**Background**

Contractors who wash facades, glass and solar panels now rent lifts or send people up on ropes. They need a hose-fed cleaning quadcopter with a spray lance: pump and water stay on the ground, and the aircraft carries the jet to the wall. It sells from a trade catalogue at about 200 a year. It is a premium working tool, so reliability and repair come before price.

**Goals**

- Spray 15 L/min at 100 bar, with peaks of 200 bar and a recoil of up to 50 N.
- Carry 14 kg of full hose and its drag.
- Hover for 0.6 h without the hose, and for at least 15 minutes with all of it.
- Give thrust of at least 1.6 times the full weight, for gusts.
- Hold the nozzle at least 400 mm ahead of the rotor discs.
- Let the pilot see the jet and know the distance to the wall.
- Shut off the water whenever the aircraft loses power.

**Constraints**

- At most 32 kg without the hose, as two people lift it.
- Without the lance it must fit a van bay of 900 x 900 mm. It is made small, and made ready again, by hand.
- The battery is changed without tools.
- It survives a 3 g landing without the hose.
- It works outdoors in spray, from -10 to 40 °C, with its electronics bay sealed to IP65.
- The hose ends in a 1/4 inch pressure-washer quick coupling. Threads in the water line are G 1/4 (ISO 228).
- The maker is a small machining and sheet-metal shop. It can't lay up composites, and new moulds must pay for themselves at this volume.

The designer's answer:

### What the hose does to the aircraft

The nominal mass is 28.4 kg. My sum of the pieces comes nearer 30.5 kg, an estimate to be settled on a scale, so I size for the heavier. With the hose that is 44.5 kg, or 437 N: 109 N per rotor.

The jet leaves a 1.5 mm orifice at about 141 m/s, so 0.25 kg/s pushes back with 35 N. The specified 50 N needs a lean of only 7 degrees (50/437). The hose matters more, so it hangs from two eyes on the front cage rail, 44 mm ahead of centre.

### Rotor size settles the flight time

| Choice | Taken | Alternative | Why it loses |
|---|---|---|---|
| Rotor | 940 mm | 760 mm | Ideal power rises by 940/760, or 24%; the 0.65 h falls to about 0.52 h |
| Arm fold | level, about an upright pin | downward, about a level pin | Lift would turn the hinge with 69 N m, all of it on the lock |
| Lance | boom with the pipe under it | 10 mm pipe alone | The pipe would droop about 30 mm before it holds water |
| Battery | low, between the legs | on top | It would be lifted out past the antennas |

Each disc has 0.694 m². The ideal hover power is 2.0 kW without the hose and 3.5 kW with it. I allow 3.8 and 6.2 kW for real blades, motors and controllers. The 51.8 V, 56 Ah pack holds 2.9 kWh; 85% of that gives 0.65 h and 0.4 h. A 46 Ah pack, 2 kg lighter, would give only 0.59 h, and less with any weight still to come.

At 60 A each controller takes 3.1 kW, and its motor gives 7.6 N m at 3,500 rpm and an estimated 184 N. Four give 736 N, or 1.7 times the full weight. Hovering with the hose takes 7.6 x 109/184 = 4.5 N m, against 5 N m rated. The outrunner drives its propeller directly, on two 6001 bearings.

The pack gives 168 A lasting, and the loaded hover takes 120 A. Full throttle takes 240 A, which the pack bears only for seconds. Whether that outlasts a gust stays open: the buyer must say how long full thrust is needed, as a pack that could hold it would be heavier.

### Arms that fold and still carry the lift

The motors stand 740 mm out, which leaves about 100 mm between neighbouring discs. At full thrust the arm's bending moment at the outer root clamp's edge is 184 N x 592 mm = 109 N m. A 40 x 1.5 mm tube has a section modulus of 1,683 mm³, so it sees 65 MPa there, and up to about 140 at the edges of the pin holes in the fold's socket, against 240 at yield; fatigue there is to be worked out.

The fold's pin is 364 mm out. With the pin upright, lift bends the joint but doesn't turn it. If the pin took all 69 N m, its two bushes, 14.2 mm apart at their centres, would each carry 4.9 kN, or 51 MPa on 8 x 12 mm. A screwed sleeve wedges both half-round noses together on a 5 degree cone. It moves back 22.5 mm and then clears the fork's nose by 1.5 mm.

Disc springs pinch the tongue with 3 kN, so the loose arm stays where it is left against about 20 N at the motor. The blades swing back by hand first. Folded, the aircraft covers about 810 x 770 mm.

### A lance that doesn't tip the aircraft

The nozzle's tip is 1,475 mm ahead of centre, about 485 mm beyond the discs. The lance, with its water, clamps and nozzle, makes a forward moment of about 650 kg mm. The 11.2 kg battery sits 21 mm behind centre and gives back 235. The hose adds about 620 forward, so with it the front rotors carry about 4% more than the mean.

The 316 pipe, 10 x 1 mm, sees 20 MPa x 9/2 = 90 MPa at 200 bar. A bought valve, closed without current, stops the water. It is rated for 315 bar, like its fittings, because one for 200 bar would have no margin at the peaks.

At 200 bar the open nozzle pushes back with 71 N, not 50, so the lance must hold that. An M3 pinch screw pulls with at least 1 kN; at a friction of 0.15 the two jaws of one lance clamp then hold about 300 N. The flight controller's lean limit is still to be set, at 25 degrees, which asks for 10% more thrust than a level hover.

### Legs, cage and battery

Four splayed legs carry the hub, and collars on them carry two cage rails. A rail of fixed length can't slide down legs that spread. The hose alone puts 35 MPa into the front rail at its tapped eye holes.

A 3 g landing puts 224 N on each leg. Its crosswise part, 73 N at 484 mm below the collar, gives 35 N m and 94 MPa in the 20 x 1.5 mm tube.

The battery slides in from the rear on ramped acetal runners. Two ball lock pins hold the door, and a hook-and-loop belt holds the pack.

### Made by a machine shop

| Pieces | Material | Process and what it asks |
|---|---|---|
| Hub plates, tabs | 7075 | laser; flat outlines |
| Cage walls and floor, trays, brackets | 5052 | laser, some bent at 2 mm radius |
| Arm tubes, rails, posts | 6061 | sawn and drilled; the outer tube's mouth is turned |
| Legs, skids, boom | 7075 | sawn tube |
| Clamps, hangers, controller cases, propeller hubs | 6061 | milled |
| Motor mounts | 6061 | sawn from an extrusion, then milled |
| Fold halves, motor bases and bells | 6061 | turned and milled |
| Lock sleeves, masts, leg sockets | 6061 | turned; sockets also milled |
| Motor shafts, fold pins | stainless 303 | turned; the pin's flat is milled |
| Water pipe, nozzle holder | stainless 316 | sawn, turned, welded |
| Blades, tee halves | PA6-GF30 | injection moulded; draft and even walls |
| Canopy | ASA | vacuum formed; 2 degrees of draft |
| Runners, guides | acetal | laser |
| Arm seals | EPDM | moulded |
| Valve housing | PA12 | powder printed |

Moulds serve 800 blades of each hand a year, 1,600 tee halves, 400 arm seals of each kind and 200 canopies. That they pay isn't shown; their cost must first be set against machined or cut pieces. Motor kits, bearings, controllers, radios, camera, radar, battery, fuses, valve and couplings are bought.

### Leads through a hinge, air through a membrane

Two power leads and two thin ones run inside each arm. A coil in the inner tube holds 80 mm of slack; folding draws about 70. The power board lies between the hub plates, in a bay closed by sponge, grommets and glands. One membrane vent lets it breathe, and the barometer with it. The motors stay open for cooling, with varnished windings, and the controllers are potted.

Each arm has its own 80 A fuse, soldered under the power board, which bears the controller's 60 A. The pack's own fuse must bear 320 A, at which an arm's 12 AWG lead would burn within seconds. The arm's fuse blows within one second at that current, while the lead warms by about 47 K.

### Building and mending it

The lower plate comes first, with its seals, leg sockets and power board. Each arm is built on the bench, then pinned and clamped. The upper plate follows, then legs, cage, skids, lance, canopy and propellers. A motor and its controller come off as one, with the arm in place.

To remove the lance, the valve housing comes off, four M4 screws are slackened, the pipe's compression nut is undone, and boom and pipe are drawn forward. That needs tools on every trip, so ahead of the cage the boom must part at a joint with hand levers, and the pipe at a quick coupling; the joint's stiffness is to be tested. Still to be worked out are the joint's place, as the stub must stay inside the van bay, its strength, and its weight, with 1.5 kg left for joint and coupling.

### Verdicts

Two changes that I ask for aren't in the model below yet: the lance's hand levers and quick coupling, and stronger drives and less weight. They hold up the release, because the brief demands them.

- **Flow and recoil:** 15 L/min from the orifice at 100 bar, 35 N; to be tested.
- **200 bar peaks:** stress (90 MPa against about 205 at yield) and ratings suffice, the lowest rating being the nozzle coupling's 280 bar. A peak at the open nozzle recoils with 71 N, above the specified 50 N; the lance clamps hold that by calculation, and it takes a lean of 9 degrees, or 13 with little hose in the air (71/299), within the limit of 25; to be proof-tested.
- **14 kg hose:** the rail suffices by calculation, with battery, lance and full throttle at about 100 MPa against 240 at yield; at 32 kg each motor hovers at 4.7 N m (7.6 x 113/184), the front ones at about 6% more, or 5.0, if the lance's joint and coupling add their 1.5 kg some 300 mm ahead of centre; that leaves no margin against 5 rated, and the jet's recoil, below the centre of mass, adds to it, so the motor needs more lasting torque and its heat is to be checked; the hose's drag is still to be worked out; to be flown.
- **Hover:** 0.65 h and 24 minutes calculated, and 0.6 h at 32 kg, but only 0.58 in air of 40 °C, which takes 4% more power, so weight must be saved; the pack's capacity at -10 °C is to be asked of its maker; to be tested.
- **Thrust:** 1.7 times the weight, or 1.63 at 32 kg plus hose (736/451), for seconds; hot air cuts that to about 1.59, and the pack's sag further, so it needs less weight, or plugs and a current limit above 60 A; to be tested.
- **Nozzle ahead of discs:** met, 485 mm against 400.
- **View and distance:** tilting camera and forward radar fitted; to be tested.
- **Water off without power:** met by the valve's spring.
- **32 kg:** 30.5 kg estimated, which leaves 1.5 kg for the lance's joint and coupling; to be weighed.
- **900 x 900 mm:** met, about 810 x 770 mm.
- **Made small by hand:** missed; arms and blades fold by hand, but the lance needs tools.
- **Battery change without tools:** met; plug, pins and belt open by hand.
- **3 g landing:** leg at 94 MPa, or about 100 at 32 kg, and twice that on one skid, against about 460 at yield; tees and joints to be drop-tested.
- **IP65, -10 to 40 °C:** to be tested; battery, camera and radar, outside the sealed bay, must be ordered with a spray rating.
- **Hose coupling and G 1/4:** met.
- **Price:** not costed.

Other weak spots: losing one rotor loses the aircraft, and a parachute can't be relied on low beside a wall, so it may fly only above fenced ground that reaches as far out as it could fall; whether the buyer can work so is an open question. An arm's fuse clears a short in time, but a lesser fault of 100 to 150 A only slowly; whether the leads bear that is to be tested. I estimate 40 MPa in the blade's neck at full throttle, against about 100 at break when wet; that needs a spin test. Aluminium arms are heavier than laminated ones, which this shop can't make.

design.py (build123d, millimetres) builds the pieces and their assembly, and ends with product, the parts list, where each made piece names the folder of its shop programs. Part 1 of 4:

FILE: design.py
"""Hose-fed cleaning quadcopter: four folding arms, a battery cage between two skids, and a fixed spray lance toward -y."""

from collections import namedtuple
from functools import cache
from math import asin, cos, degrees, hypot, radians, sin, tan

from build123d import *


# ---- Threads
PITCH = {3: 0.5, 4: 0.7, 5: 0.8, 6: 1.0, 8: 1.25}
CLEAR = {3: 3.4, 4: 4.5, 5: 5.5, 6: 6.6}
CLINCH_HOLE = {3: 4.2}
G14_D, G14_PITCH = 13.16, 1.337  # G 1/4, ISO 228
SHEET_T, BEND_R, EDGE_BREAK = 2, 2, 0.3
GLUE_GAP, TUBE_GAP = 0.1, 0.3  # on the diameter: between machined faces, and round a drawn tube
BATTERY_LEAD, POWER_LEAD, SIGNAL_LEAD = 8, 4.5, 2.8  # over the insulation: 6 AWG, 12 AWG, and a sheathed pair

# ---- Arms: X along the arm from the hub's centre, Z up
ARM_ANGLES = (-45, 45, 135, 225)  # front left, rear left, rear right, front right
DIHEDRAL = 2
MOTOR_R = 740
TUBE_D, TUBE_WALL = 40, 1.5
TUBE_START, TUBE_END = 68, 800
SEAL_W, SEAL_H, SEAL_T, SEAL_CORNER, SEAL_BORE, SEAL_SQUEEZE = 58, 64, 5, 12, 38, 0.6
PLUG_ABOVE, FRONT_PLUG, REAR_PLUG = 22.5, (7, 30), (17, 30.5)  # depth, and reach under the tube's axis

# ---- Hub
HUB_Z, HUB_GAP = 696, 56
LOWER_Z = HUB_Z - HUB_GAP / 2 - SHEET_T
UPPER_Z = HUB_Z + HUB_GAP / 2
DECK_Z = UPPER_Z + SHEET_T
CLAMP_RS = (75, 143)
CLAMP_W, CLAMP_T, CLAMP_BOLT, CLAMP_GAP, SINK_D, SINK_H = 60, 10, 24.5, 1, 7.5, 5.5
TALL_SCREW, SHORT_SCREW, CLAMP_KEY = 13, 15, 1  # each half has a screw pitch of its own, off its middle, so that it fits in one place and one way round
MOUTH_FLANGE, MOUTH_L, MOUTH_SQUEEZE, MOUTH_POWER, MOUTH_SIGNAL = 1.5, 4.5, 0.9, (3.6, 13), (2.2, 4)  # the leads' holes: beside and over the tube's axis
CLAMP_RISE = (CLAMP_RS[1] - CLAMP_RS[0]) / 2 * tan(radians(DIHEDRAL))
TALL_SEAT, SHORT_SEAT = HUB_GAP / 2 + CLAMP_RISE, HUB_GAP / 2 - CLAMP_RISE
ARM_Z = HUB_Z - sum(CLAMP_RS) / 2 * tan(radians(DIHEDRAL))
SPACER_D = 8
SPACER_SPOTS = [(side * x, y) for x, y in ((62, -136), (118, 0), (62, 160)) for side in (1, -1)]
PLATE_INSET, GASKET_T, GASKET_W, GASKET_SQUEEZE = 4, 2, 12, 1.5
BELLY_FLANGE, BELLY_SQUEEZE = 4, 1
GROMMET_HOLE, GROMMET_BORE = 20, 15
LOWER_GROMMETS = [(0, -118), (0, 112), (84, 4), (-84, -4)]  # camera, valve and radar, the two rod antennas
UPPER_GROMMETS = [(92, 0), (-92, 0)]
GLAND_SPOTS, GLAND_D, GLAND_H, GLAND_PITCH, GLAND_THREAD, GLAND_NUT, GLAND_PLAY = [(22, 152), (-22, 152)], 16, 23, 1.5, 7, (22, 5), 0.2  # M16 x 1.5
BREATHER_SPOT, BREATHER_D, BREATHER_NUT, DECK_BREATHER = (40, -104), 32, (36, 5), ((0, -52), 12)  # M32 x 1.5
KEY_HOLE = 10
STANDOFF_H = 8

# ---- Canopy
RIM_Z, CANOPY_WALL, CANOPY_ROUND, CANOPY_DRAFT = 660, 2, 18, 2
CANOPY_FRONT, CANOPY_REAR, CANOPY_SIDE = -158, 184, 133
CANOPY_CORNERS = (157, 177, 177, 157)  # where each arm leaves it
NOTCH_W, NOTCH_CORNER, NOTCH_REACH = 43, 3, (-24, 6)
NOTCH_TOP = 720
CANOPY_SCREW_X, CANOPY_SCREW_Z = 42, 688
BRACKET_W, BRACKET_FOOT, BRACKET_H, BRACKET_HOLE = 14, 20, 27, 13
# Each facet is three points of the left half.
NOSE_FACETS = [((0, -156, 775), (60, -156, 775), (0, -60, 799)),  # bonnet
               ((72, -148, 776), (131, -90, 758), (72, -70, 798)),  # brow
               ((131, -90, 752), (131, -38, 729), (100, -38, 787)),  # cheek
               ((0, 0, 794), (60, 0, 794), (0, 60, 790))]  # deck
TAIL_FACETS = [((131, -38, 729), (131, 14, 744), (96, 14, 797)),  # cheek
               ((131, 14, 744), (131, 70, 743), (108, 40, 784)),  # shoulder
               ((131, 70, 743), (131, 120, 728), (108, 110, 777)),  # haunch
               ((0, 0, 789), (60, 0, 789), (0, 120, 786)),  # deck
               ((0, 140, 787), (60, 140, 787), (0, 182, 762))]  # tail
CROWN_FACETS = [((0, -112, 784), (40, -112, 784), (0, -22, 815)),  # forehead
                ((30, -104, 786), (72, -50, 790), (46, -14, 815)),  # temple
                ((74, -20, 790), (74, 120, 788), (54, 20, 815)),  # flank
                ((0, 0, 816), (40, 0, 816), (0, 50, 816)),  # top
                ((0, 55, 816), (40, 55, 816), (0, 165, 797)),  # back
                ((0, 176, 770), (40, 176, 770), (0, 172, 796)),  # nape
                ((74, 130, 770), (44, 176, 770), (58, 140, 800))]
NOSE_END, TAIL_START, CROWN_BASE = 40, -70, 735

# ---- Antennas and avionics
DOME_Y, DOME_Z, DOME_D, DOME_H, DOME_LIP, DOME_CABLE = 153, 806, 156, 74, (1.5, 3), (34, 2)
BUNG_HOLE, BUNG_Z, BUNG_L = 12, 792, 10
SMA_D, SMA_PITCH, SMA_Z, SMA_STUB, SMA_NUT, SMA_BOOT = 6.35, 0.706, 12, 5, (8, 8), (7, 19)  # SMA socket and plug, 1/4-36 UNS
DOME_STUD, DOME_PITCH, DOME_STUD_L = 15.875, 2.309, 16  # 5/8-11 UNC, the thread of survey antennas
MAST_D, MAST_FOOT_D, MAST_HEAD_D, MAST_HEAD_H = 16, 26, 32, 26
BOOT_BORE, BOOT_WALL, BOOT_SQUEEZE, BOOT_L = 30, 2.8, 0.6, 20  # the free bore, and the wall when stretched on
HELIX_Y, HELIX_Z, HELIX_D, HELIX_BASE_D, HELIX_H, HELIX_STUD, HELIX_STUD_L = -130, 768, 28, 32, 83, 8, 10
ROD_SPOT, ROD_L, TAB_SCREWS, TAB_W, TAB_T = (185, 90), 141, [(102, 18), (116, 30)], 16, 3
DAMPER_D, DAMPER_H, DAMPER_PITCH = 15, 15, (74, 48)
PILOT_SIZE, PILOT_PITCH = (52, 78, 24), (40, 66)
BOX_SIZE, BOX_PITCH, RECEIVER_Y, RADIO_Y = (60, 40, 16), 44, -90, 94
BOARD_T, BOARD_HALF, BOARD_CORNER, BOARD_HOLES = 2.0, (48, 68), 90, [(x, y) for x in (43, -43) for y in (16, -16)]
BOARD_Z, BATTERY_PAD_HOLE = LOWER_Z + SHEET_T + STANDOFF_H, 6
BOARD = Pos(0, 0, BOARD_Z) * Rot(0, 0, 180)  # its inlet lies toward the battery's plug
QUARTERS = ((1, -1), (1, 1), (-1, 1), (-1, -1))
BATTERY_PADS, ARM_POWER_PLUGS, ARM_SIGNAL_PLUGS = [(-9, -52), (9, -52)], [(25 * x, 25 * y) for x, y in QUARTERS], [(41, -30), (41, 30), (-41, 30), (-41, -30)]
BOARD_PLUGS = {"pilot": (35, 0), "valve": (-37, 7), "camera": (-37, -5), "radar": (26, 46), "radio": (-27, 53)}
FUSE_SIZE, FUSE_SPOTS = (12, 8, 5), [(16 * x, 10 * y) for x, y in QUARTERS]  # under the board, one for each arm

# ---- Fold: x from the pin along the arm
FOLD_R, PIN_Y, PIN_D, FOLD_ANGLE = 364, -36, 8, 135
SOCKET_D, NOSE_D, TAPER_START, TAPER = 49, 58, 22, 5
FORK_START, FORK_TUBE, FORK_HEAD, FORK_FACE, NOSE_TIP = -70, -26, -14, 18, 40
FORK_WAY, FORK_BORE, FORK_WEB = 36, 46, 3
EAR_R, EAR_H, EAR_BLEND, SLOT_H, SLOT_Y, POCKET_X, POCKET_Y, POCKET_R = 14, 48, 10.5, 28.2, -25, -5.5, -19, 4.2
FOLD_GAP, KNUCKLE_R, TONGUE_BORE = 0.3, 10.5, 38
TONGUE_RING, TONGUE_TUBE, TONGUE_COLLAR, TONGUE_END = 46, 44, 68, 82
LOCK_THREAD, LOCK_PITCH, RELIEF_D, RELIEF_W = 46, 1.5, 44, 3
SLEEVE_D, SLEEVE_START, SLEEVE_CHAMFER, LOCK_TURNS = 64, 19, 3, 15
ORING_BORE, ORING_CORD, ORING_X, ORING_ROOM, ORING_SQUEEZE, ORING_GRIP, SEAT_GAP = 46, 2, 65, 2.6, 0.3, 4.5, 2  # the ring brakes the sleeve's last three turns
TUBE_PINS, DOG_D, DOG_L, DOG_THREAD, DOG_HOLE = (-48, 56), 2.5, 2, 4, 2.6
BUSH_D, BUSH_L = 10, 12
PIN_HEAD_D, PIN_HEAD_H, PIN_TAIL, PIN_THREAD_L = 16.5, 2, 6.5, 8.5
# The pin's nut draws its head down on three nested disc springs, which pinch the tongue between two bronze washers with 3 kN:
# 7.5 N m of friction, or 20 N at the motor, holds the arm wherever it is left
FRICTION_D, FRICTION_T, DISCS_H, PIN_FLAT, PIN_SET_Z, SET_SCREW_L = 16, 1, 2.8, 1, 20, 6
DRAIN_X, DRAIN_D = -6, 3  # water that gets into the fold leaves here
TONGUE_T = SLOT_H - 2 * FRICTION_T

# ---- Motor mount and speed controller: x from the motor's axis along the arm, z from the tube's axis
MOUNT_L, MOUNT_WALL, MOUNT_SLIT = 76, 3, 2.5
PLATFORM_W, PLATFORM_Z, PLATFORM_T = 68, 25, 3.5
LUG_T, PINCH_X, PINCH_Z, MOUNT_FOOT_W, MOUNT_FOOT_Z, MOUNT_FOOT_T = 3.75, 24, -31, 46, -42, 3
MOUNT_FOOT_L, LUG_STEP_Z, LUG_BEVEL = 58, -35, 8
PAD_Y, PAD_H, PAD_X = 24.5, 10, 29
MOTOR_Z = PLATFORM_Z + SHEET_T
CASE_START, CASE_END, CASE_W, CASE_WALL, CASE_CORNER = -174, -58, 54, 2, 4.2
CASE_TOP, CASE_ROOF, HUMP_TOP, HUMP_ROOF, HUMP_END, HUMP_ROUND = 56, 51, 64, 60, -120, 10
FIN_GAP, FIN_PITCH, FIN_DEPTH, FIN_COUNT, FIN_L = 3, 5, 3, 9, 56
CASE_SCREWS, CASE_BOSS_R = [(x, y) for x in (-146, -76) for y in (23, -23)], 4.5  # a key passes beside the tube
TRAY_W, SKIRT_Z, SKIRT_END = 60, 13, -46
STRAP_X, STRAP_T, STRAP_WALL, STRAP_TOP_W, STRAP_SCREW = -162, 12, 3.5, 42, 16
FEED_X, FEED_D, FEED_L, PHASE_Z, PHASE_D, PHASE_SLEEVE = -128, 16, 12, 10, 13, 8
LENS_D, LENS_L, LENS_SPIGOT, LENS_BORE, LENS_ROOM, LENS_WALL = 42, 16, 10, 31, 27, 3
FLUTE_COUNT, FLUTE_D, FLUTE_DEPTH, FLUTE_START = 12, 8, 1.2, 3
LAMP_D, LAMP_T, LAMP_SEAT = 30.6, 1.6, 3
LENS_PLAY, LENS_RING, LENS_CORD, LENS_SQUEEZE = 0.4, 34, 1.5, 0.3
RING_LEAD, RING_LEAD_ANGLE = 2.5, 15  # the tube's mouth leads the lens's O-ring in, ISO 3601-2

# ---- Motor: z from the base's underside
MOTOR_D, MOTOR_H, MOTOR_WALL, MOTOR_PITCH = 112, 62, 1.5, (48, 57)
BASE_FLOOR, BASE_RIM, BASE_BOSS_D, BASE_BOSS_H = 2.5, 18, 9, 9
PILOT_D, PILOT_H = 36, 1.8
TOWER_D, TOWER_FOOT_D, TOWER_LIP_D, TOWER_LIP = 34, 38, 24.5, 1.5
INTAKE_D, INTAKE_R, INTAKE_ANGLES = 9, 48.5, (0, 20, 60, 80, 100, 120, 180, 240, 260, 280, 300, 340)  # beside the tray, and one through it
CORE_INTAKE_D, CORE_INTAKE_PITCH = 10, (20, 48)  # through tray and mount
SHAFT_D, BEARING_D, BEARING_W, BEARING_RACE, BEARING_ZS = 12, 28, 8, 17.1, (7, 37)  # 6001
TOWER_TOP = BEARING_ZS[1] + BEARING_W
CIRCLIP_GROOVE, CIRCLIP_T, CIRCLIP_ROOM = 29.4, 1.2, 1.3  # DIN 472, 28
STATOR_D, STATOR_H, STATOR_Z, STATOR_TEETH, COIL_END = 100, 15, 22, 24, 4
TOOTH_W, TOOTH_MOUTH = 5, 5
AIR_GAP, MAGNET_T, MAGNET_H, MAGNET_COUNT, MAGNET_SPACE = 0.5, 1.5, 17, 28, 3
MAGNET_Z = STATOR_Z + (STATOR_H - MAGNET_H) / 2
BELL_Z, BELL_WALL, BELL_WEB, BELL_HUB_D, BELL_HUB_Z, BELL_NOSE_D, BELL_CHAMFER = 19, 2, 2, 36, 52, 16.5, 1.2
VENT_Z, VENT_H, VENT_COUNT, VENT_ARC, VENT_CUTTER, VENT_DEPTH = 46, 3, 8, 16, 40, 3
SEAM_Z, SEAM_W, SEAM_DEPTH = 58.5, 1.5, 0.5
SHAFT_HEAD_D, SHAFT_HEAD_H, SHAFT_SHORT, BELL_BORE = 16, 3, 0.4, 13
JOURNAL_D, SEAT_D, SHAFT_NECK_D = SHAFT_D + 0.005, BEARING_D + 0.01, BELL_BORE + 0.03  # k5 in the bearings, H7 round them, and pressed in the bell
INNER_SPACER_D, OUTER_SPACER_BORE, CAP_D, CAP_T = 15, 24.5, 16.5, 2

# ---- Propeller: z from the bell's top
PROP_D, PIVOT_X, PIVOT_D, PIVOT_L, PROP_PCD = 940, 42, 8, 25, 26
PIVOT_SEAT = 5  # the blade bolt's shoulder stands in a reamed seat of the hub, and in a reamed hole of the plate
BAR_Z, BAR_T, BAR_END_R, BAR_W, BOSS_L, BOSS_CORNER, TOP_T = 3, 17, 14, 36, 46, 9, 4
BAR_TOP = BAR_Z + BAR_T
BOSS_TOP = BAR_TOP - PIVOT_SEAT + PIVOT_L - TOP_T
LIGHTENING_X, LIGHTENING_D = 16, 10
ROOT_D, ROOT_H, ROOT_WALL, ROOT_WEB, WASHER_D, WASHER_T, WAVE_T = 26, 12, 3, 4, 24, 1, 2
BLADE_Z = BAR_TOP + WASHER_T + ROOT_H / 2
BLADE_LAND, BLADE_STOPS = 1.0, (-112.5, 114.8)
# radius, leading edge, trailing edge, pitch angle, thickness, droop
BLADE_ROWS = [(PIVOT_X, 12, -12, 0, 11.5, 0), (51, 12, -12, 0, 11.5, 0), (60, 12.5, -13, 2, 11, 0), (73, 13.5, -17, 8, 9.4, 0), (92, 16, -26, 17, 6.8, 0),
              (118, 20, -37, 22, 4.9, 0), (150, 22, -44, 21, 4.6, 0),
              (195, 22, -41, 18, 4.4, 1), (250, 19, -34, 15, 4.2, 2), (310, 16, -27, 12, 3.8, 4), (370, 13, -20, 10, 3.3, 6), (420, 10, -15, 9, 2.7, 8),
              (452, 6, -13, 8, 2.2, 9), (PROP_D / 2, 1, -11, 8, 1.8, 10)]
# Three narrow slots core the neck out from below, and leave it four ribs of its full height.
# From the second station on: the first slot's distance from the leading edge, a slot's width, and its roof over the chord
NECK_RIB, NECK_SLOTS, SLOT_DRAFT = 5, [(4.5, 1.6, 2.2), (4.6, 1.8, 2), (5, 2.6, 1.8), (6, 4, 1), (8, 5, -2)], 1

# ---- Landing gear
GEAR_Y, LEG_PITCH, TRACK, SPLAY = 12, 136, 638, 19
LEG_YS = (GEAR_Y - LEG_PITCH / 2, GEAR_Y + LEG_PITCH / 2)
SLIT = 2.6
SMALL_D, SMALL_WALL, GEAR_WALL = 20, 1, 1.5  # the walls of the boom, and of legs and skids
SKID_L, FOOT_D, FOOT_BORE, FOOT_L = 512, 44, 19, 150
LEG_REACH = (LOWER_Z - FOOT_D / 2) / cos(radians(SPLAY))
LEG_TOP_X = TRACK / 2 - LEG_REACH * sin(radians(SPLAY))
LEG_L, LEG_SOCKET_D, LEG_SOCKET_L, LEG_SOCKET_END, LEG_BOLT, LEG_SCREW_Y, LEG_SLIT = 653, 27, 46, 17, 35, 8.5, (5, 24)
TEE_WALL, TEE_L, TEE_H, TEE_SCREW, TEE_GAP, TEE_DRAFT, TEE_SEAT_D, TEE_SINK, TEE_LEG_BOLT = 3, 46, 46, 17.5, 0.8, 3, 10, 1, 36
COLLAR_D, COLLAR_L, COLLAR_EARS, COLLAR_HOLE, COLLAR_REACH, COLLAR_FILLET = 28, 24, 10, 24, 30, 4.2

# ---- Cage and battery
CAGE_W, CAGE_L, CAGE_H, CAGE_Z, WALL_T, BAR = 207, 286, 148, 466, 1.5, 10
SLOT_L, SLOT_W, SLOT_PITCH, SLOT_ROWS, SLOT_FIRST, END_SLOTS, SIDE_SLOTS = 30, 10.5, (26, 25), 5, 26, 7, 10
END_SCREWS, SIDE_SCREWS = (22, 74, 126), (32, 116)
POST_X, POST_Y = CAGE_W / 2 - WALL_T - BAR / 2, CAGE_L / 2 - WALL_T - BAR / 2
RAIL_W, RAIL_H = 14, 12
RAIL_Z, RAIL_PITCH = CAGE_Z + RAIL_H / 2, LEG_PITCH - COLLAR_EARS - RAIL_W
RAIL_YS = (GEAR_Y - RAIL_PITCH / 2, GEAR_Y + RAIL_PITCH / 2)
COLLAR_Z = RAIL_Z + COLLAR_HOLE * sin(radians(SPLAY))
COLLAR_ALONG = (COLLAR_Z - FOOT_D / 2) / cos(radians(SPLAY))
RAIL_HOLE = TRACK / 2 - COLLAR_ALONG * sin(radians(SPLAY)) - COLLAR_HOLE * cos(radians(SPLAY))
RAIL_L, RAIL_SCREW_X, EYE_X = round(2 * RAIL_HOLE) + 12, 80, 42
BATTERY_SIZE, BATTERY_PAD, PAD_SQUEEZE = (172, 258, 130), (12, 24, 5), 1.5
RUNNER_X, RUNNER_T, RUNNER_H, RUNNER_RAMP, RUNNER_TOE, HORN_SIZE, RUNNER_SCREWS = 66, 12, 17, 30, 2, (20, 28), (-98, 12, 108)
GUIDE_SIZE, GUIDE_PLAY, GUIDE_LEAD, GUIDE_SCREW_X = (13, 170, 12), 0.5, (5, 18), 93
BATTERY_Z, BATTERY_REAR = CAGE_Z + RUNNER_H, GEAR_Y + CAGE_L / 2 - WALL_T - BATTERY_PAD[2] + PAD_SQUEEZE
BATTERY_Y, HORN_Y = BATTERY_REAR - BATTERY_SIZE[1] / 2, BATTERY_REAR - BATTERY_SIZE[1]
PAD_Z = BATTERY_Z + HORN_SIZE[1] / 2  # the door's pads press the battery against the runners' horns
PLUG_SIZE, PLUG_Z, PLUG_DEPTH, PLUG_POLE, BUTTON_X = (48, 22, 45), 106, 12, 12, 42
DOOR_NOTCH, DOOR_TAB, DOOR_TAB_X, DOOR_PLAY, FLOOR_LIP, DOOR_PIN_D, DOOR_PIN_Z, DOOR_PIN_GRIP = (116, 40), (20, 5), 66, 0.4, 5, 5, 138, 12
BELT_Y, BELT_W, BELT_T = 24, 25, 1.5
FLOOR_WINDOWS, FLOOR_WINDOW = [(x, y) for x in (33, -33) for y in (-98, -26, 26, 98)], (50, 42)

# ---- Lance and water
BOOM_Z, BOOM_L, BOOM_TAIL, PIPE_DROP, PIPE_D, PIPE_WALL = 423, 758, 92, 24, 10, 1
PIPE_Z = BOOM_Z - PIPE_DROP
HANGER_W, HANGER_T, HANGER_SCREW, HANGER_CAP, HANGER_WINDOW = 40, 12, 15, 14, (16, 18)
HANGER_H = CAGE_Z - SHEET_T - BOOM_Z
LANCE_CLAMP_YS, LANCE_CLAMP_T, LANCE_CLAMP_WALL, LANCE_LUG_W, LANCE_LUG_H, LANCE_SCREWS, LANCE_FILLET = (-378, -1005, -1417), 12, 3.5, 12, 23, (18.8, -14.5), 3.2
COUPLER_D, COUPLER_L, BAND_D, BAND_T, BAND_REACH, BAND_SCREW = 24, 60, 30, 10, 24.5, 20.2
PIPE_TAIL, PIPE_TIP = 34, -1429
GUARD_D, GUARD_BORE, GUARD_L = 14, 9.6, 74
HOLDER_D, HOLDER_L, HOLDER_SOCKET, HOLDER_STUD, WATER_BORE = 19, 9, 5, 9, 7
COUPLING_D, COUPLING_L, NOZZLE_D, NOZZLE_L, ORIFICE = 20, 22, 22, 18, 1.5
BONDED_T, BONDED_LIP = 2.03, 2.5
VALVE_SIZE, VALVE_SCREW_Y, INLET_Y, PLUG_L = (40, 44, 21), 14, 138, 32
VALVE_TOP = BOOM_Z - HANGER_CAP
HOUSING_SIZE, HOUSING_WALL, HOUSING_CHAMFER, HOUSING_NOTCH, HOUSING_PANEL = (58, 56, 104), 2, 8, 24, (28, 36, 1)

# ---- Camera and radar
CAMERA_Y, CAMERA_Z, CAMERA_SIZE, GIMBAL_SIZE, GIMBAL_PITCH = -219, 604, (38, 36, 36), (54, 46, 18), (36, 30)
CAMERA_TAB_W, CAMERA_TAB_SCREWS = 48, [(17, -135), (-17, -135), (0, -146)]
TAB_Z = LOWER_Z - STANDOFF_H - TAB_T
RADAR_SPOT, RADAR_SIZE, RADAR_PLUG, RADAR_POST, RADAR_HANGER = (92, 133), (78, 26, 56), 19, (30, 40), (26, 28)
RADAR_TOP = CAGE_Z - SHEET_T - RADAR_HANGER[1] - RADAR_POST[1]
FLOOR_CABLE_HOLE, FLOOR_CABLE_D = (94, 108), 10

# ---- Holes: thread is the tapped length, 0 for a plain hole
Bore = namedtuple("Bore", "at along d depth thread", defaults=[0])
Groove = namedtuple("Groove", "d start end")
X, Y, Z = Vector(1, 0, 0), Vector(0, 1, 0), Vector(0, 0, 1)
ON, UNDER = (Align.CENTER, Align.CENTER, Align.MIN), (Align.CENTER, Align.CENTER, Align.MAX)


def blind(at, along, size, length):
    return Bore(at, along, size, length + 3 * PITCH[size], length)


def through(at, along, size, length):
    return Bore(at, along, size, length, length)


def polar(radius, angle):
    return radius * cos(radians(angle)), radius * sin(radians(angle))


def ring_of(radius, count, first=45):
    return [polar(radius, first + 360 * k / count) for k in range(count)]


def corners(width, length):
    return [(x * width / 2, y * length / 2) for x in (1, -1) for y in (1, -1)]


def taper_at(x):
    """Radius and place on the cone that the lock sleeve wedges."""
    return NOSE_D / 2 - (x - TAPER_START) * tan(radians(TAPER)), x


def arm_frame(k):
    return Rot(0, 0, ARM_ANGLES[k]) * Pos(0, 0, ARM_Z) * Rot(0, -DIHEDRAL, 0)


def clamp_spots(across):
    return [tuple((Rot(0, 0, angle) * Pos(r, side * across)).position)[:2] for angle in ARM_ANGLES for r in CLAMP_RS for side in (1, -1)]


def clamp_places(lower, upper):
    """One kind of clamp half in each arm: on the lower plate at one radius, and under the upper plate at the other."""
    return [Rot(0, 0, angle) * place for angle in ARM_ANGLES for place in (Pos(lower, 0, LOWER_Z + SHEET_T), Pos(upper, 0, UPPER_Z) * Rot(0, 180, 0))]


def clamp_threads(across):
    return [blind((CLAMP_KEY, y, 0), Z, 4, 9) for y in (across, -across)]


TALL_CLAMPS, SHORT_CLAMPS = clamp_places(*CLAMP_RS[::-1]), clamp_places(*CLAMP_RS)
LOWER_CLAMP_SCREWS, UPPER_CLAMP_SCREWS = ([tuple((place * Pos(bore.at)).position)[:2] for places, across in ((TALL_CLAMPS, TALL_SCREW), (SHORT_CLAMPS, SHORT_SCREW))
                                           for place in places[level::2] for bore in clamp_threads(across)] for level in (0, 1))


def root_pin_hole(seat):
    """Square to the tube, through the bottom of a root clamp's saddle; the tube is pinned at its very end, where it isn't bent."""
    lean = radians(DIHEDRAL)
    return through(((seat + 0.1) * tan(lean), 0, -0.1), Vector(-sin(lean), 0, cos(lean)), 4, seat - TUBE_D / 2 + 1)


def canopy_walls():
    """The eight upright faces, in order round the canopy; each normal points out."""
    lean = radians(CANOPY_DRAFT)
    sides = [((CANOPY_SIDE, 0), 0), ((0, CANOPY_REAR), 90), ((-CANOPY_SIDE, 0), 180), ((0, CANOPY_FRONT), 270)]
    walls = []
    for k, (spot, angle) in enumerate(sides):
        walls.append(Plane(arm_frame(k) * Pos(CANOPY_CORNERS[k], 0, 0) * Rot(0, 90, 0)))
        walls.append(Plane((*spot, RIM_Z), z_dir=(*polar(cos(lean), angle), sin(lean))))
    return walls


def canopy_seats(inset=0):
    """Where the four canopy screws meet the wall; Z points out."""
    lean, rise = radians(CANOPY_DRAFT), (CANOPY_SCREW_Z - RIM_Z) * tan(radians(CANOPY_DRAFT))
    return [Plane((x, y - out * rise, CANOPY_SCREW_Z), x_dir=(-out, 0, 0), z_dir=(0, out * cos(lean), sin(lean))).offset(-inset).location
            for y, out in ((CANOPY_FRONT, -1), (CANOPY_REAR, 1)) for x in (CANOPY_SCREW_X, -CANOPY_SCREW_X)]


def bracket_places():
    """Each bracket's heel: on the lower plate, in line with the canopy's inner face; its foot runs toward +X."""
    inward = (LOWER_Z + SHEET_T - RIM_Z) * tan(radians(CANOPY_DRAFT)) + CANOPY_WALL / cos(radians(CANOPY_DRAFT))
    return [Pos(x, y - out * inward, LOWER_Z + SHEET_T) * Rot(0, 0, -90 * out) for y, out in ((CANOPY_FRONT, -1), (CANOPY_REAR, 1))
            for x in (CANOPY_SCREW_X, -CANOPY_SCREW_X)]


BRACKET_UP = Vector(sin(radians(CANOPY_DRAFT)), 0, cos(radians(CANOPY_DRAFT)))
BRACKET_IN = Vector(cos(radians(CANOPY_DRAFT)), 0, -sin(radians(CANOPY_DRAFT)))
BRACKET_NUT = (bracket_places()[0].inverse() * canopy_seats(CANOPY_WALL)[0]).position.length
TAB_SPOTS = [(side * x, side * y) for side in (1, -1) for x, y in TAB_SCREWS]
LEG_SCREW_SPOTS = [(side * LEG_TOP_X, y + dy) for side in (1, -1) for y in LEG_YS for dy in (LEG_SCREW_Y, -LEG_SCREW_Y)]
BOX_SPOTS = [(x, y) for y in (RECEIVER_Y, RADIO_Y) for x in (BOX_PITCH / 2, -BOX_PITCH / 2)]
LEG_DOWN = Vector(sin(radians(SPLAY)), 0, cos(radians(SPLAY))) * -1  # the vertical, seen from a leg

CLAMP_HOLES = [Bore((0, y, 0), Z, CLEAR[4], TALL_SEAT) for y in (CLAMP_BOLT, -CLAMP_BOLT)]
CLAMP_SINKS = [Bore((0, y, 0), Z, SINK_D, SINK_H) for y in (CLAMP_BOLT, -CLAMP_BOLT)]
ROOT_PIN = CLAMP_RS[0] / cos(radians(DIHEDRAL))
SPACER_HOLES = [blind((0, 0, 0), Z, 4, 9), blind((0, 0, HUB_GAP), -Z, 4, 9)]
INNER_TUBE_L = FOLD_R + FORK_TUBE - TUBE_START
OUTER_TUBE_START = FOLD_R + TONGUE_TUBE
OUTER_TUBE_L, TUBE_BORE, GEAR_BORE = TUBE_END - OUTER_TUBE_START, TUBE_D - 2 * TUBE_WALL, SMALL_D - 2 * GEAR_WALL
INNER_TUBE_HOLES = [Bore((x - TUBE_START, 0, side * TUBE_D / 2), Z * -side, DOG_HOLE, 2 * TUBE_WALL)
                    for x, side in ((ROOT_PIN, 1), (FOLD_R + TUBE_PINS[0], 1), (FOLD_R + TUBE_PINS[0], -1))]
OUTER_TUBE_HOLES = [*[Bore((FOLD_R + TUBE_PINS[1] - OUTER_TUBE_START, 0, side * TUBE_D / 2), Z * -side, DOG_HOLE, 2 * TUBE_WALL) for side in (1, -1)],
                    Bore((MOTOR_R + FEED_X - OUTER_TUBE_START, 0, TUBE_D / 2), -Z, FEED_D, TUBE_D / 4),
                    *[Bore((MOTOR_R + x - OUTER_TUBE_START, TUBE_D / 2, 0), -Y, 4.2, TUBE_D) for x in (PAD_X, -PAD_X)]]
FORK_HOLES, TONGUE_HOLES = ([through((x, 0, side * SOCKET_D / 2), Z * -side, 4, 5) for side in (1, -1)] for x in TUBE_PINS)
FORK_PIN_HOLE, TONGUE_BUSH_HOLE = Bore((0, PIN_Y, EAR_H / 2), -Z, PIN_D, EAR_H), Bore((0, PIN_Y, TONGUE_T / 2), -Z, BUSH_D, TONGUE_T)
FORK_HEAD_HOLE = Bore((0, PIN_Y, EAR_H / 2), -Z, PIN_HEAD_D, (EAR_H - SLOT_H) / 2)
FORK_SET_HOLE = through((0, PIN_Y - EAR_R, PIN_SET_Z), Y, 4, EAR_R - PIN_HEAD_D / 2 + 0.5)
FORK_DRAIN = Bore((DRAIN_X, 0, -NOSE_D / 2), Z, DRAIN_D, (NOSE_D - FORK_BORE) / 2 + 0.5)
CORE_INTAKES = corners(*CORE_INTAKE_PITCH)
MOUNT_INTAKES = [Bore((x, y, PLATFORM_Z), -Z, CORE_INTAKE_D, PLATFORM_T) for x, y in CORE_INTAKES]
MOUNT_HOLES = [*[Bore((x, y, PLATFORM_Z), -Z, CLEAR[4], PLATFORM_T) for x, y in corners(*MOTOR_PITCH)],
               *[Bore((x, MOUNT_SLIT / 2 + LUG_T, PINCH_Z), -Y, CLEAR[4], MOUNT_SLIT + 2 * LUG_T) for x in (PINCH_X, -PINCH_X)],
               *[through((x, side * PAD_Y, 0), Y * -side, 4, 5) for x in (PAD_X, -PAD_X) for side in (1, -1)]]
STRAP_HOLES = [blind((0, y, PLATFORM_Z), -Z, 3, 7) for y in (STRAP_SCREW, -STRAP_SCREW)]
TRAY_HOLES = [Bore((x, y, MOTOR_Z), -Z, CLEAR[3], SHEET_T) for x, y in CASE_SCREWS]
CASE_HOLES = [blind((x, y, MOTOR_Z), Z, 3, 7) for x, y in CASE_SCREWS]
CASE_LEAD_HOLE = Bore((CASE_END, 0, MOTOR_Z + PHASE_Z), -X, PHASE_D, CASE_WALL)
BASE_HOLES = [through((x, y, BASE_BOSS_H), -Z, 4, BASE_BOSS_H) for x, y in corners(*MOTOR_PITCH)]
BASE_LEAD_HOLE = Bore((-MOTOR_D / 2, 0, PHASE_Z), X, PHASE_D, 2 * MOTOR_WALL)
BELL_HOLES = [through((x, y, BELL_HUB_Z), Z, 4, MOTOR_H - BELL_HUB_Z) for x, y in ring_of(PROP_PCD / 2, 4)]
SHAFT_HOLE = blind((0, 0, BEARING_ZS[0] + SHAFT_SHORT), Z, 5, 11)
HUB_SEATS = [Bore((x, 0, BAR_TOP), -Z, PIVOT_D, PIVOT_SEAT) for x in (PIVOT_X, -PIVOT_X)]
HUB_HOLES = [through((x, 0, BAR_TOP - PIVOT_SEAT), -Z, 6, BAR_T - PIVOT_SEAT) for x in (PIVOT_X, -PIVOT_X)]
BLADE_EYE = Bore((0, 0, ROOT_H / 2), -Z, BUSH_D, ROOT_H)
LEG_SOCKET_HOLES = [blind((0, y, 0), LEG_DOWN, 4, 9) for y in (LEG_SCREW_Y, -LEG_SCREW_Y)]
LEG_SOCKET_BOLT = Bore((0, LEG_SOCKET_D / 2, -LEG_BOLT), -Y, CLEAR[4], LEG_SOCKET_D)
LEG_FOOT = LEG_REACH - LEG_SOCKET_END - LEG_L
LEG_HOLES = [Bore((0, SMALL_D / 2, LEG_L + LEG_SOCKET_END - LEG_BOLT), -Y, CLEAR[4], SMALL_D), Bore((SMALL_D / 2, 0, TEE_LEG_BOLT - LEG_FOOT), -X, CLEAR[3], SMALL_D)]
SKID_HOLES = [Bore((SMALL_D / 2, 0, (SKID_L + y) / 2), -X, CLEAR[3], SMALL_D) for y in (LEG_PITCH, -LEG_PITCH)]
TEE_FACE, TEE_TOP = TEE_GAP / 2 + TEE_WALL, SMALL_D / 2 + TEE_WALL
TEE_HOLES = [*[Bore((x, TEE_SCREW, 0), Z, CLEAR[3], TEE_FACE) for x in (TEE_SCREW, -TEE_SCREW)],
             *[Bore((0, y, 0), Z, CLEAR[3], TEE_TOP - TEE_SINK) for y in (0, TEE_LEG_BOLT)]]
COLLAR_HOLES = [Bore((-COLLAR_HOLE, COLLAR_EARS / 2, 0), -Y, CLEAR[4], COLLAR_EARS)]
POST_HOLES = [blind((0, 0, 0), Z, 3, 8), *[through((0, -BAR / 2, z), Y, 3, BAR) for z in END_SCREWS], *[through((-BAR / 2, 0, z), X, 3, BAR) for z in SIDE_SCREWS],
              Bore((0, -BAR / 2, DOOR_PIN_Z), Y, DOOR_PIN_D + 0.1, BAR)]
RAIL_HOLES = [*[Bore((x, -RAIL_W / 2, 0), Y, CLEAR[4], RAIL_W) for x in (RAIL_HOLE, -RAIL_HOLE)],
              *[Bore((x, 0, -RAIL_H / 2), Z, CLEAR[4], RAIL_H) for x in (HANGER_SCREW, -HANGER_SCREW)],
              *[through((x, 0, -RAIL_H / 2), Z, 4, RAIL_H) for x in (RAIL_SCREW_X, -RAIL_SCREW_X, GUIDE_SCREW_X, -GUIDE_SCREW_X)],
              *[through((x, 0, -RAIL_H / 2), Z, 6, RAIL_H) for x in (EYE_X, -EYE_X)]]
RUNNER_HOLES = [Bore((y, 0, RUNNER_T / 2), Y, 2.7, RUNNER_H) for y in RUNNER_SCREWS]
GUIDE_HOLES = [Bore((0, y, 0), Z, CLEAR[4], GUIDE_SIZE[2]) for y in (RAIL_PITCH / 2, -RAIL_PITCH / 2)]
HANGER_HOLES = [blind((x, 0, z), way, 4, 13) for x in (HANGER_SCREW, -HANGER_SCREW) for z, way in ((CLAMP_GAP / 2, Z), (HANGER_H, -Z))]
HANGER_CAP_HOLES = [Bore((x, 0, -HANGER_CAP), Z, CLEAR[4], HANGER_CAP) for x in (HANGER_SCREW, -HANGER_SCREW)]
LANCE_WAIST = PIPE_D + 2 * LANCE_CLAMP_WALL
LANCE_CLAMP_HOLES = [hole for z, width in zip(LANCE_SCREWS, (LANCE_LUG_W, LANCE_WAIST))
                     for hole in (Bore((width / 2, 0, z), -X, CLEAR[3], (width - SLIT) / 2), through((-width / 2, 0, z), X, 3, (width - SLIT) / 2))]
BAND_HOLES = [Bore((BAND_SCREW, 0, LANCE_LUG_W / 2), -Z, CLEAR[3], (LANCE_LUG_W - SLIT) / 2), through((BAND_SCREW, 0, -LANCE_LUG_W / 2), Z, 3, (LANCE_LUG_W - SLIT) / 2)]
MAST_HOLE = blind((0, 0, 0), Z, 5, 10)

# ---- Turned outlines: (radius, z), from the bottom
BASE_OUTSIDE = [(PILOT_D / 2 - 0.4, -PILOT_H), (PILOT_D / 2, 0.4 - PILOT_H), (PILOT_D / 2, 0), (MOTOR_D / 2 - 1, 0), (MOTOR_D / 2, 1), (MOTOR_D / 2, BASE_RIM),
                (TOWER_FOOT_D / 2, BASE_RIM),
                (TOWER_FOOT_D / 2, STATOR_Z), (TOWER_D / 2, STATOR_Z), (TOWER_D / 2, TOWER_TOP + TOWER_LIP - 0.6), (TOWER_D / 2 - 0.6, TOWER_TOP + TOWER_LIP)]
CIRCLIP_SEAT = Groove(CIRCLIP_GROOVE, BEARING_ZS[0] - CIRCLIP_ROOM, BEARING_ZS[0])
BASE_INSIDE = [(SEAT_D / 2 + 0.6, -PILOT_H), (SEAT_D / 2, 0.6 - PILOT_H), (SEAT_D / 2, TOWER_TOP), (TOWER_LIP_D / 2, TOWER_TOP), (TOWER_LIP_D / 2, TOWER_TOP + TOWER_LIP)]
BELL_OUTSIDE = [(MOTOR_D / 2, BELL_Z), (MOTOR_D / 2, MOTOR_H - BELL_CHAMFER), (MOTOR_D / 2 - BELL_CHAMFER, MOTOR_H)]
BELL_SEAM = Groove(MOTOR_D - 2 * SEAM_DEPTH, SEAM_Z, SEAM_Z + SEAM_W)
BELL_INSIDE = [(MOTOR_D / 2 - MOTOR_WALL + 0.4, BELL_Z), (MOTOR_D / 2 - MOTOR_WALL, BELL_Z + 0.4), (MOTOR_D / 2 - MOTOR_WALL, MAGNET_Z + MAGNET_H),
               (MOTOR_D / 2 - BELL_WALL, MAGNET_Z + MAGNET_H),
               (MOTOR_D / 2 - BELL_WALL, TOWER_TOP), (BELL_BORE / 2, TOWER_TOP), (BELL_BORE / 2, MOTOR_H - 0.6), (BELL_BORE / 2 + 0.6, MOTOR_H)]
SHAFT_OUTSIDE = [(SHAFT_D / 2 - 0.5, BEARING_ZS[0] + SHAFT_SHORT), (JOURNAL_D / 2, BEARING_ZS[0] + SHAFT_SHORT + 0.5), (JOURNAL_D / 2, BELL_HUB_Z - 2),
                 (SHAFT_NECK_D / 2, BELL_HUB_Z),
                 (SHAFT_NECK_D / 2, MOTOR_H), (SHAFT_HEAD_D / 2 - 0.02, MOTOR_H), (SHAFT_HEAD_D / 2 - 0.02, MOTOR_H + SHAFT_HEAD_H - 0.5),
                 (SHAFT_HEAD_D / 2 - 0.5, MOTOR_H + SHAFT_HEAD_H)]
SLEEVE_SEAT, SOCKET_R = TONGUE_COLLAR + SEAT_GAP, (TUBE_D + TUBE_GAP) / 2
TAPER_END_R, BRAKE_R = taper_at(TONGUE_RING + 2)[0], ORING_BORE / 2 + ORING_CORD - ORING_SQUEEZE
ORING_GROOVE = Groove(ORING_BORE, ORING_X - ORING_ROOM / 2, ORING_X + ORING_ROOM / 2)
SLEEVE_OUTSIDE = [(SLEEVE_D / 2 - 1, SLEEVE_START), (SLEEVE_D / 2, SLEEVE_START + 1), (SLEEVE_D / 2, TONGUE_END - SLEEVE_CHAMFER),
                  (SLEEVE_D / 2 - SLEEVE_CHAMFER, TONGUE_END)]
SLEEVE_INSIDE = [(NOSE_D / 2 + 1, SLEEVE_START), taper_at(TAPER_START), taper_at(TONGUE_RING + 2), (TAPER_END_R, ORING_X - ORING_GRIP - 6), (BRAKE_R, ORING_X - ORING_GRIP),
                 (BRAKE_R, SLEEVE_SEAT), (LOCK_THREAD / 2 + 0.3, SLEEVE_SEAT), (LOCK_THREAD / 2, SLEEVE_SEAT + 0.3), (LOCK_THREAD / 2, TONGUE_END)]
FORK_OUTSIDE = [(SOCKET_D / 2 - 0.6, FORK_START), (SOCKET_D / 2, FORK_START + 0.6), (SOCKET_D / 2, FORK_HEAD), (NOSE_D / 2, FORK_HEAD), taper_at(TAPER_START),
                taper_at(NOSE_TIP)]
FORK_INSIDE = [(SOCKET_R + 0.6, FORK_START), (SOCKET_R, FORK_START + 0.6), (SOCKET_R, FORK_TUBE), (FORK_WAY / 2, FORK_TUBE), (FORK_WAY / 2, FORK_HEAD + FORK_WEB),
               (FORK_BORE / 2, FORK_HEAD + FORK_WEB), (FORK_BORE / 2, NOSE_TIP)]
TONGUE_OUTSIDE = [(NOSE_D / 2, FORK_FACE + FOLD_GAP), taper_at(TAPER_START), taper_at(TONGUE_RING), (SOCKET_D / 2, TONGUE_RING), (SOCKET_D / 2, TONGUE_COLLAR - 1),
                  (SOCKET_D / 2 - 1, TONGUE_COLLAR), (LOCK_THREAD / 2, TONGUE_COLLAR),
                  (LOCK_THREAD / 2, TONGUE_END - 1), (LOCK_THREAD / 2 - 1, TONGUE_END)]
TONGUE_INSIDE = [(TONGUE_BORE / 2, FORK_FACE + FOLD_GAP), (TONGUE_BORE / 2, TONGUE_TUBE), (SOCKET_R, TONGUE_TUBE), (SOCKET_R, TONGUE_END - 0.6),
                 (SOCKET_R + 0.6, TONGUE_END)]
TONGUE_RELIEF = Groove(RELIEF_D, TONGUE_COLLAR, TONGUE_COLLAR + RELIEF_W)
PIN_END, PIN_SEAT, PIN_TOP, PIN_R, PIN_HEAD_R = -EAR_H / 2 - PIN_TAIL, SLOT_H / 2 + DISCS_H, EAR_H / 2 + PIN_HEAD_H, PIN_D / 2 - 0.015, PIN_HEAD_D / 2 - 0.02
PIN_OUTSIDE = [(PIN_R - 0.8, PIN_END), (PIN_R, PIN_END + 0.8), (PIN_R, PIN_SEAT), (PIN_HEAD_R, PIN_SEAT), (PIN_HEAD_R, PIN_TOP - 0.5), (PIN_HEAD_R - 0.5, PIN_TOP)]
LENS_SPIGOT_R = (TUBE_D - LENS_PLAY) / 2 - TUBE_WALL
LENS_GROOVE = Groove(TUBE_D - 2 * (TUBE_WALL + LENS_CORD - LENS_SQUEEZE), -6, -4)
LENS_OUTSIDE = [(LENS_SPIGOT_R - 0.6, -LENS_SPIGOT), (LENS_SPIGOT_R, 0.6 - LENS_SPIGOT), (LENS_SPIGOT_R, 0), (LENS_D / 2, 0), (LENS_D / 2, LENS_L - 3),
                (LENS_D / 2 - 3, LENS_L)]
LENS_INSIDE = [(LENS_BORE / 2, -LENS_SPIGOT), (LENS_BORE / 2, LAMP_SEAT), (LENS_ROOM / 2, LAMP_SEAT), (LENS_ROOM / 2, LENS_L - LENS_WALL), (0, LENS_L - LENS_WALL)]
TUBE_MOUTH = [(TUBE_BORE / 2, OUTER_TUBE_L - RING_LEAD), (TUBE_BORE / 2 + RING_LEAD * tan(radians(RING_LEAD_ANGLE)), OUTER_TUBE_L)]
LEG_SOCKET_INSIDE = [(SMALL_D / 2 + 0.6, -LEG_SOCKET_L), (SMALL_D / 2, 0.6 - LEG_SOCKET_L), (SMALL_D / 2, -LEG_SOCKET_END), (0, -LEG_SOCKET_END)]
HOLDER_OUTSIDE = [(HOLDER_D / 2 - 1.5, 0), (HOLDER_D / 2, 1.5), (HOLDER_D / 2, HOLDER_L), (G14_D / 2, HOLDER_L), (G14_D / 2, HOLDER_L + BONDED_T + HOLDER_STUD - 1),
                  (G14_D / 2 - 1, HOLDER_L + BONDED_T + HOLDER_STUD)]
HOLDER_INSIDE = [((PIPE_D + GLUE_GAP) / 2, 0), ((PIPE_D + GLUE_GAP) / 2, HOLDER_SOCKET), (WATER_BORE / 2, HOLDER_SOCKET), (WATER_BORE / 2, HOLDER_OUTSIDE[-1][1])]


def mast_outline(height, head_d, stud, stud_l):
    foot = [(MAST_FOOT_D / 2, 0), (MAST_FOOT_D / 2, 3), (MAST_D / 2, 14)]
    head = [(MAST_D / 2, height - MAST_HEAD_H - 15), (head_d / 2, height - MAST_HEAD_H)] if head_d > MAST_D else []
    return [*foot, *head, (head_d / 2, height), (stud / 2, height), (stud / 2, height + stud_l - 1), (stud / 2 - 1, height + stud_l)]


REAR_MAST = mast_outline(DOME_Z - DECK_Z, MAST_HEAD_D, DOME_STUD, DOME_STUD_L)
FRONT_MAST = mast_outline(HELIX_Z - DECK_Z, MAST_D, HELIX_STUD, HELIX_STUD_L)
REAR_RELIEF, FRONT_RELIEF = Groove(12.8, DOME_Z - DECK_Z, DOME_Z - DECK_Z + 4), Groove(6.2, HELIX_Z - DECK_Z, HELIX_Z - DECK_Z + 2)
HOLDER_RELIEF = Groove(11.3, HOLDER_L, HOLDER_L + 2)


# ======== Features that many pieces share

def drill(*bores):
    """Cuts holes in the part being built; a blind thread ends in its core hole."""
    for bore in bores:
        with Locations(Plane(bore.at, z_dir=bore.along).location):
            Cylinder(bore.d / 2, bore.thread or bore.depth, align=ON, mode=Mode.SUBTRACT)
            if 0 < bore.thread < bore.depth:
                Cylinder((bore.d - PITCH[bore.d]) / 2, bore.depth, align=ON, mode=Mode.SUBTRACT)


def half_section(outside, inside=None):
    """The sketch that a round piece is revolved from, about Z."""
    inside = inside or [(0, outside[0][1])]
    if inside[-1][1] != outside[-1][1]:
        inside = [*inside, (0, outside[-1][1])]
    with BuildSketch(Plane.XZ) as sketch:
        with BuildLine():
            Polyline(*outside, *inside[::-1], close=True)
        make_face()
    return sketch.sketch


def groove(ring, plane=Plane.XY):
    """Cuts a groove round the part being built."""
    with BuildSketch(plane.offset(ring.start)) as sketch:
        Circle(ring.d / 2 + 5)
        Circle(ring.d / 2, mode=Mode.SUBTRACT)
    extrude(sketch.sketch, ring.end - ring.start, mode=Mode.SUBTRACT)


def turned(outside, inside=None, bores=(), grooves=()):
    with BuildPart() as part:
        revolve(half_section(outside, inside), Axis.Z)
        for ring in grooves:
            groove(ring)
        drill(*bores)
    return part.part


def tube(d, bore, length, bores=(), plane=Plane.XY):
    with BuildPart() as part:
        with BuildSketch(plane):
            Circle(d / 2)
            Circle(bore / 2, mode=Mode.SUBTRACT)
        extrude(amount=length)
        drill(*bores)
    return part.part


def punch(spots, d):
    """Round holes in the sketch being built."""
    with Locations(*spots):
        Circle(d / 2, mode=Mode.SUBTRACT)


def outline(points, plane=Plane.XY):
    """A sketch through corner points; a third number rounds that corner."""
    with BuildSketch(plane) as sketch:
        with BuildLine():
            Polyline(*[p[:2] for p in points], close=True)
        make_face()
        for x, y, radius in [p for p in points if len(p) > 2]:
            fillet(sketch.vertices().sort_by_distance((x, y, 0))[0], radius)
    return sketch.sketch


def tangent_point(centre, radius, point, side):
    """Where a line from the point touches the circle."""
    reach = Vector(point) - Vector(centre)
    spot = Vector(centre) + reach.normalized().rotate(Axis.Z, side * (90 - degrees(asin(radius / reach.length)))) * radius
    return spot.X, spot.Y


# ======== Hub and canopy

def canopy_plan(z, inset):
    """The canopy's outline at that height, so far inside its outer face."""
    walls = [wall.offset(-inset) for wall in canopy_walls()]
    edges = [wall.intersect(Plane.XY.offset(z)) for wall in walls]
    spots = [edge.intersect(wall) for edge, wall in zip(edges, walls[1:] + walls[:1])]
    return outline([(spot.X, spot.Y, CANOPY_ROUND - inset) for spot in spots])


def facet_planes(facets):
    planes = []
    for a, b, c in [map(Vector, points) for points in facets]:
        normal = (b - a).cross(c - a).normalized()
        normal *= 1 if normal.dot(a - Vector(0, 0, HUB_Z)) > 0 else -1
        planes += [Plane((side * a.X, a.Y, a.Z), z_dir=(side * normal.X, normal.Y, normal.Z)) for side in ((1, -1) if abs(normal.X) > 1e-6 else (1,))]
    return planes

def faceted(planes, inset):
    """The body behind all these planes, with round edges."""
    with BuildPart() as body:
        with Locations((0, 0, RIM_Z - 50)):
            Box(500, 500, 300, align=ON)
        for plane in planes:
            split(bisect_by=plane.offset(-CANOPY_ROUND), keep=Keep.BOTTOM)
        offset(amount=CANOPY_ROUND - inset, kind=Kind.ARC)
    return body.part


@cache
def canopy_body(inset):
    """Nose, tail and crown as one solid, so far inside the outer face."""
    walls = canopy_walls()
    with BuildPart() as body:
        add(faceted([*walls, *facet_planes(NOSE_FACETS), Plane((0, NOSE_END, 0), z_dir=Y)], inset))
        add(faceted([*walls, *facet_planes(TAIL_FACETS), Plane((0, TAIL_START, 0), z_dir=-Y)], inset))
        add(faceted([*facet_planes(CROWN_FACETS), Plane((0, 0, CROWN_BASE), z_dir=-Z), Plane((0, HELIX_Y, 0), z_dir=-Y), Plane((CANOPY_SIDE - 30, 0, 0), z_dir=X),
                     Plane((30 - CANOPY_SIDE, 0, 0), z_dir=-X)], inset))
    return body.part


BOOT_HOLE, BUNG_SPOT = MAST_HEAD_D + 2 * (BOOT_WALL - BOOT_SQUEEZE), (DOME_CABLE[0], DOME_Y + DOME_CABLE[1])
CANOPY_HOLES = [((0, DOME_Y), BOOT_HOLE), ((0, HELIX_Y), BOOT_HOLE), (BUNG_SPOT, BUNG_HOLE)]

CANOPY_SCREW_HOLES = [Bore(Plane(seat).offset(1).origin, -Plane(seat).z_dir, CLEAR[3], CANOPY_WALL + 2) for seat in canopy_seats()]


def make_canopy():
    with BuildPart() as part:
        add(canopy_body(0))
        add(canopy_body(CANOPY_WALL), mode=Mode.SUBTRACT)
        split(bisect_by=Plane.XY.offset(RIM_Z), keep=Keep.TOP)
        for angle, reach in zip(ARM_ANGLES, CANOPY_CORNERS):
            with BuildSketch(Plane.YZ.offset(reach + NOTCH_REACH[0])) as notch:
                with Locations((0, NOTCH_TOP)):
                    RectangleRounded(NOTCH_W, 2 * NOTCH_W, NOTCH_CORNER, align=(Align.CENTER, Align.MAX))
            extrude(Rot(0, 0, angle) * notch.sketch, NOTCH_REACH[1] - NOTCH_REACH[0], mode=Mode.SUBTRACT)
        drill(*[Bore((*spot, CROWN_BASE + 100), -Z, d, 80) for spot, d in CANOPY_HOLES])
        drill(*CANOPY_SCREW_HOLES)
    return part.part


def make_lower_plate():
    """The floor of the power board's bay: every hole in it is closed by a screw, grommet, gland or membrane."""
    with BuildPart() as part:
        with BuildSketch():
            add(canopy_plan(LOWER_Z, PLATE_INSET))
            punch(clamp_spots(CLAMP_BOLT) + LOWER_CLAMP_SCREWS + SPACER_SPOTS + LEG_SCREW_SPOTS, CLEAR[4])
            punch(BOARD_HOLES + TAB_SPOTS + CAMERA_TAB_SCREWS + [tuple((heel * Pos(BRACKET_HOLE, 0)).position)[:2] for heel in bracket_places()], CLEAR[3])
            punch(LOWER_GROMMETS, GROMMET_HOLE)
            punch(GLAND_SPOTS, GLAND_D + GLAND_PLAY)
            punch([BREATHER_SPOT], BREATHER_D + GLAND_PLAY)
            punch([(0, DOME_Y)], KEY_HOLE)  # a key reaches the rear mast's screw, so that the dome is turned with its socket over the bung
        extrude(amount=SHEET_T)
    return part.part


def make_upper_plate():
    with BuildPart() as part:
        with BuildSketch():
            add(canopy_plan(DECK_Z, PLATE_INSET))
            punch(UPPER_CLAMP_SCREWS + SPACER_SPOTS + corners(*DAMPER_PITCH), CLEAR[4])
            punch(BOX_SPOTS, CLEAR[3])
            punch([(0, DOME_Y), (0, HELIX_Y)], CLEAR[5])
            punch(UPPER_GROMMETS, GROMMET_HOLE)
            punch([DECK_BREATHER[0]], DECK_BREATHER[1])  # the barometer breathes through the bay and its membrane
        extrude(amount=SHEET_T)
    return part.part


def make_canopy_gasket():
    """A rubber lip on the upper plate, whose edge wipes the canopy."""
    with BuildPart() as part:
        with BuildSketch():
            add(canopy_plan(DECK_Z, CANOPY_WALL - GASKET_SQUEEZE))
            add(canopy_plan(DECK_Z, GASKET_W - 1), mode=Mode.SUBTRACT)
            punch(UPPER_CLAMP_SCREWS + SPACER_SPOTS, 9)
            punch([(0, HELIX_Y)], MAST_FOOT_D + 2)
        extrude(amount=GASKET_T)
    return part.part


def root_clamp(seat, bores):
    """Half a clamp, on its back; the tube's axis crosses it at the height seat."""
    with BuildPart() as part:
        Box(CLAMP_T, CLAMP_W, seat - CLAMP_GAP / 2, align=ON)
        with Locations(Pos(0, 0, seat) * Rot(0, 90 - DIHEDRAL, 0)):
            Cylinder(TUBE_D / 2, 2 * CLAMP_T, mode=Mode.SUBTRACT)
        drill(*CLAMP_HOLES, *CLAMP_SINKS, *bores)
    return part.part


def make_tall_root_clamp():
    return root_clamp(TALL_SEAT, [*clamp_threads(TALL_SCREW), root_pin_hole(TALL_SEAT)])


def make_short_root_clamp():
    return root_clamp(SHORT_SEAT, clamp_threads(SHORT_SCREW))


def make_hub_spacer():
    with BuildPart() as part:
        Cylinder(SPACER_D / 2, HUB_GAP, align=ON)
        drill(*SPACER_HOLES)
    return part.part


def make_canopy_bracket():
    """An angle whose upright leans in with the canopy's wall."""
    top, heel = BRACKET_UP * BRACKET_H, SHEET_T * tan(radians(45 + CANOPY_DRAFT / 2))
    inner = top + BRACKET_IN * SHEET_T
    with BuildPart() as part:
        extrude(outline([(0, 0, BEND_R + SHEET_T), (BRACKET_FOOT, 0), (BRACKET_FOOT, SHEET_T), (heel, SHEET_T, BEND_R), (inner.X, inner.Z), (top.X, top.Z)], Plane.XZ),
                BRACKET_W / 2, both=True)
        drill(Bore((BRACKET_HOLE, 0, 0), Z, CLEAR[3], SHEET_T), Bore(BRACKET_UP * BRACKET_NUT, BRACKET_IN, CLINCH_HOLE[3], SHEET_T))
    return part.part


def arm_seal(depth, below):
    """A collar outside the canopy, and a plug that fills the canopy's notch down to the lower plate; X points down."""
    with BuildPart() as part:
        with BuildSketch():
            RectangleRounded(SEAL_H, SEAL_W, SEAL_CORNER)
        extrude(amount=SEAL_T)
        with BuildSketch(), Locations((-PLUG_ABOVE, 0)):
            RectangleRounded(PLUG_ABOVE + below, NOTCH_W + 2 * SEAL_SQUEEZE, NOTCH_CORNER, align=(Align.MIN, Align.CENTER))
        extrude(amount=-depth)
        drill(Bore((0, 0, -depth), Z, SEAL_BORE, depth + SEAL_T))
    return part.part


def make_front_arm_seal():
    return arm_seal(*FRONT_PLUG)


def make_rear_arm_seal():
    """Its notch runs round the canopy's corner, so the plug is deeper."""
    return arm_seal(*REAR_PLUG)


def make_avionics_tray():
    with BuildPart() as part:
        with BuildSketch():
            RectangleRounded(DAMPER_PITCH[0] + DAMPER_D, PILOT_SIZE[1], 10)
            RectangleRounded(PILOT_PITCH[0] - 8, PILOT_PITCH[1] - 14, 6, mode=Mode.SUBTRACT)
            punch(corners(*DAMPER_PITCH), CLEAR[4])
            punch(corners(*PILOT_PITCH), CLEAR[3])
        extrude(amount=SHEET_T)
    return part.part


def make_antenna_tab():
    root, tip = Vector(TAB_SCREWS[0]), Vector(ROD_SPOT)
    with BuildPart() as part:
        with BuildSketch():
            SlotCenterPoint((root + tip) / 2, tip, TAB_W)
            punch(TAB_SCREWS, CLEAR[3])
            punch([ROD_SPOT], CLEAR[6])
        extrude(amount=TAB_T)
    return part.part
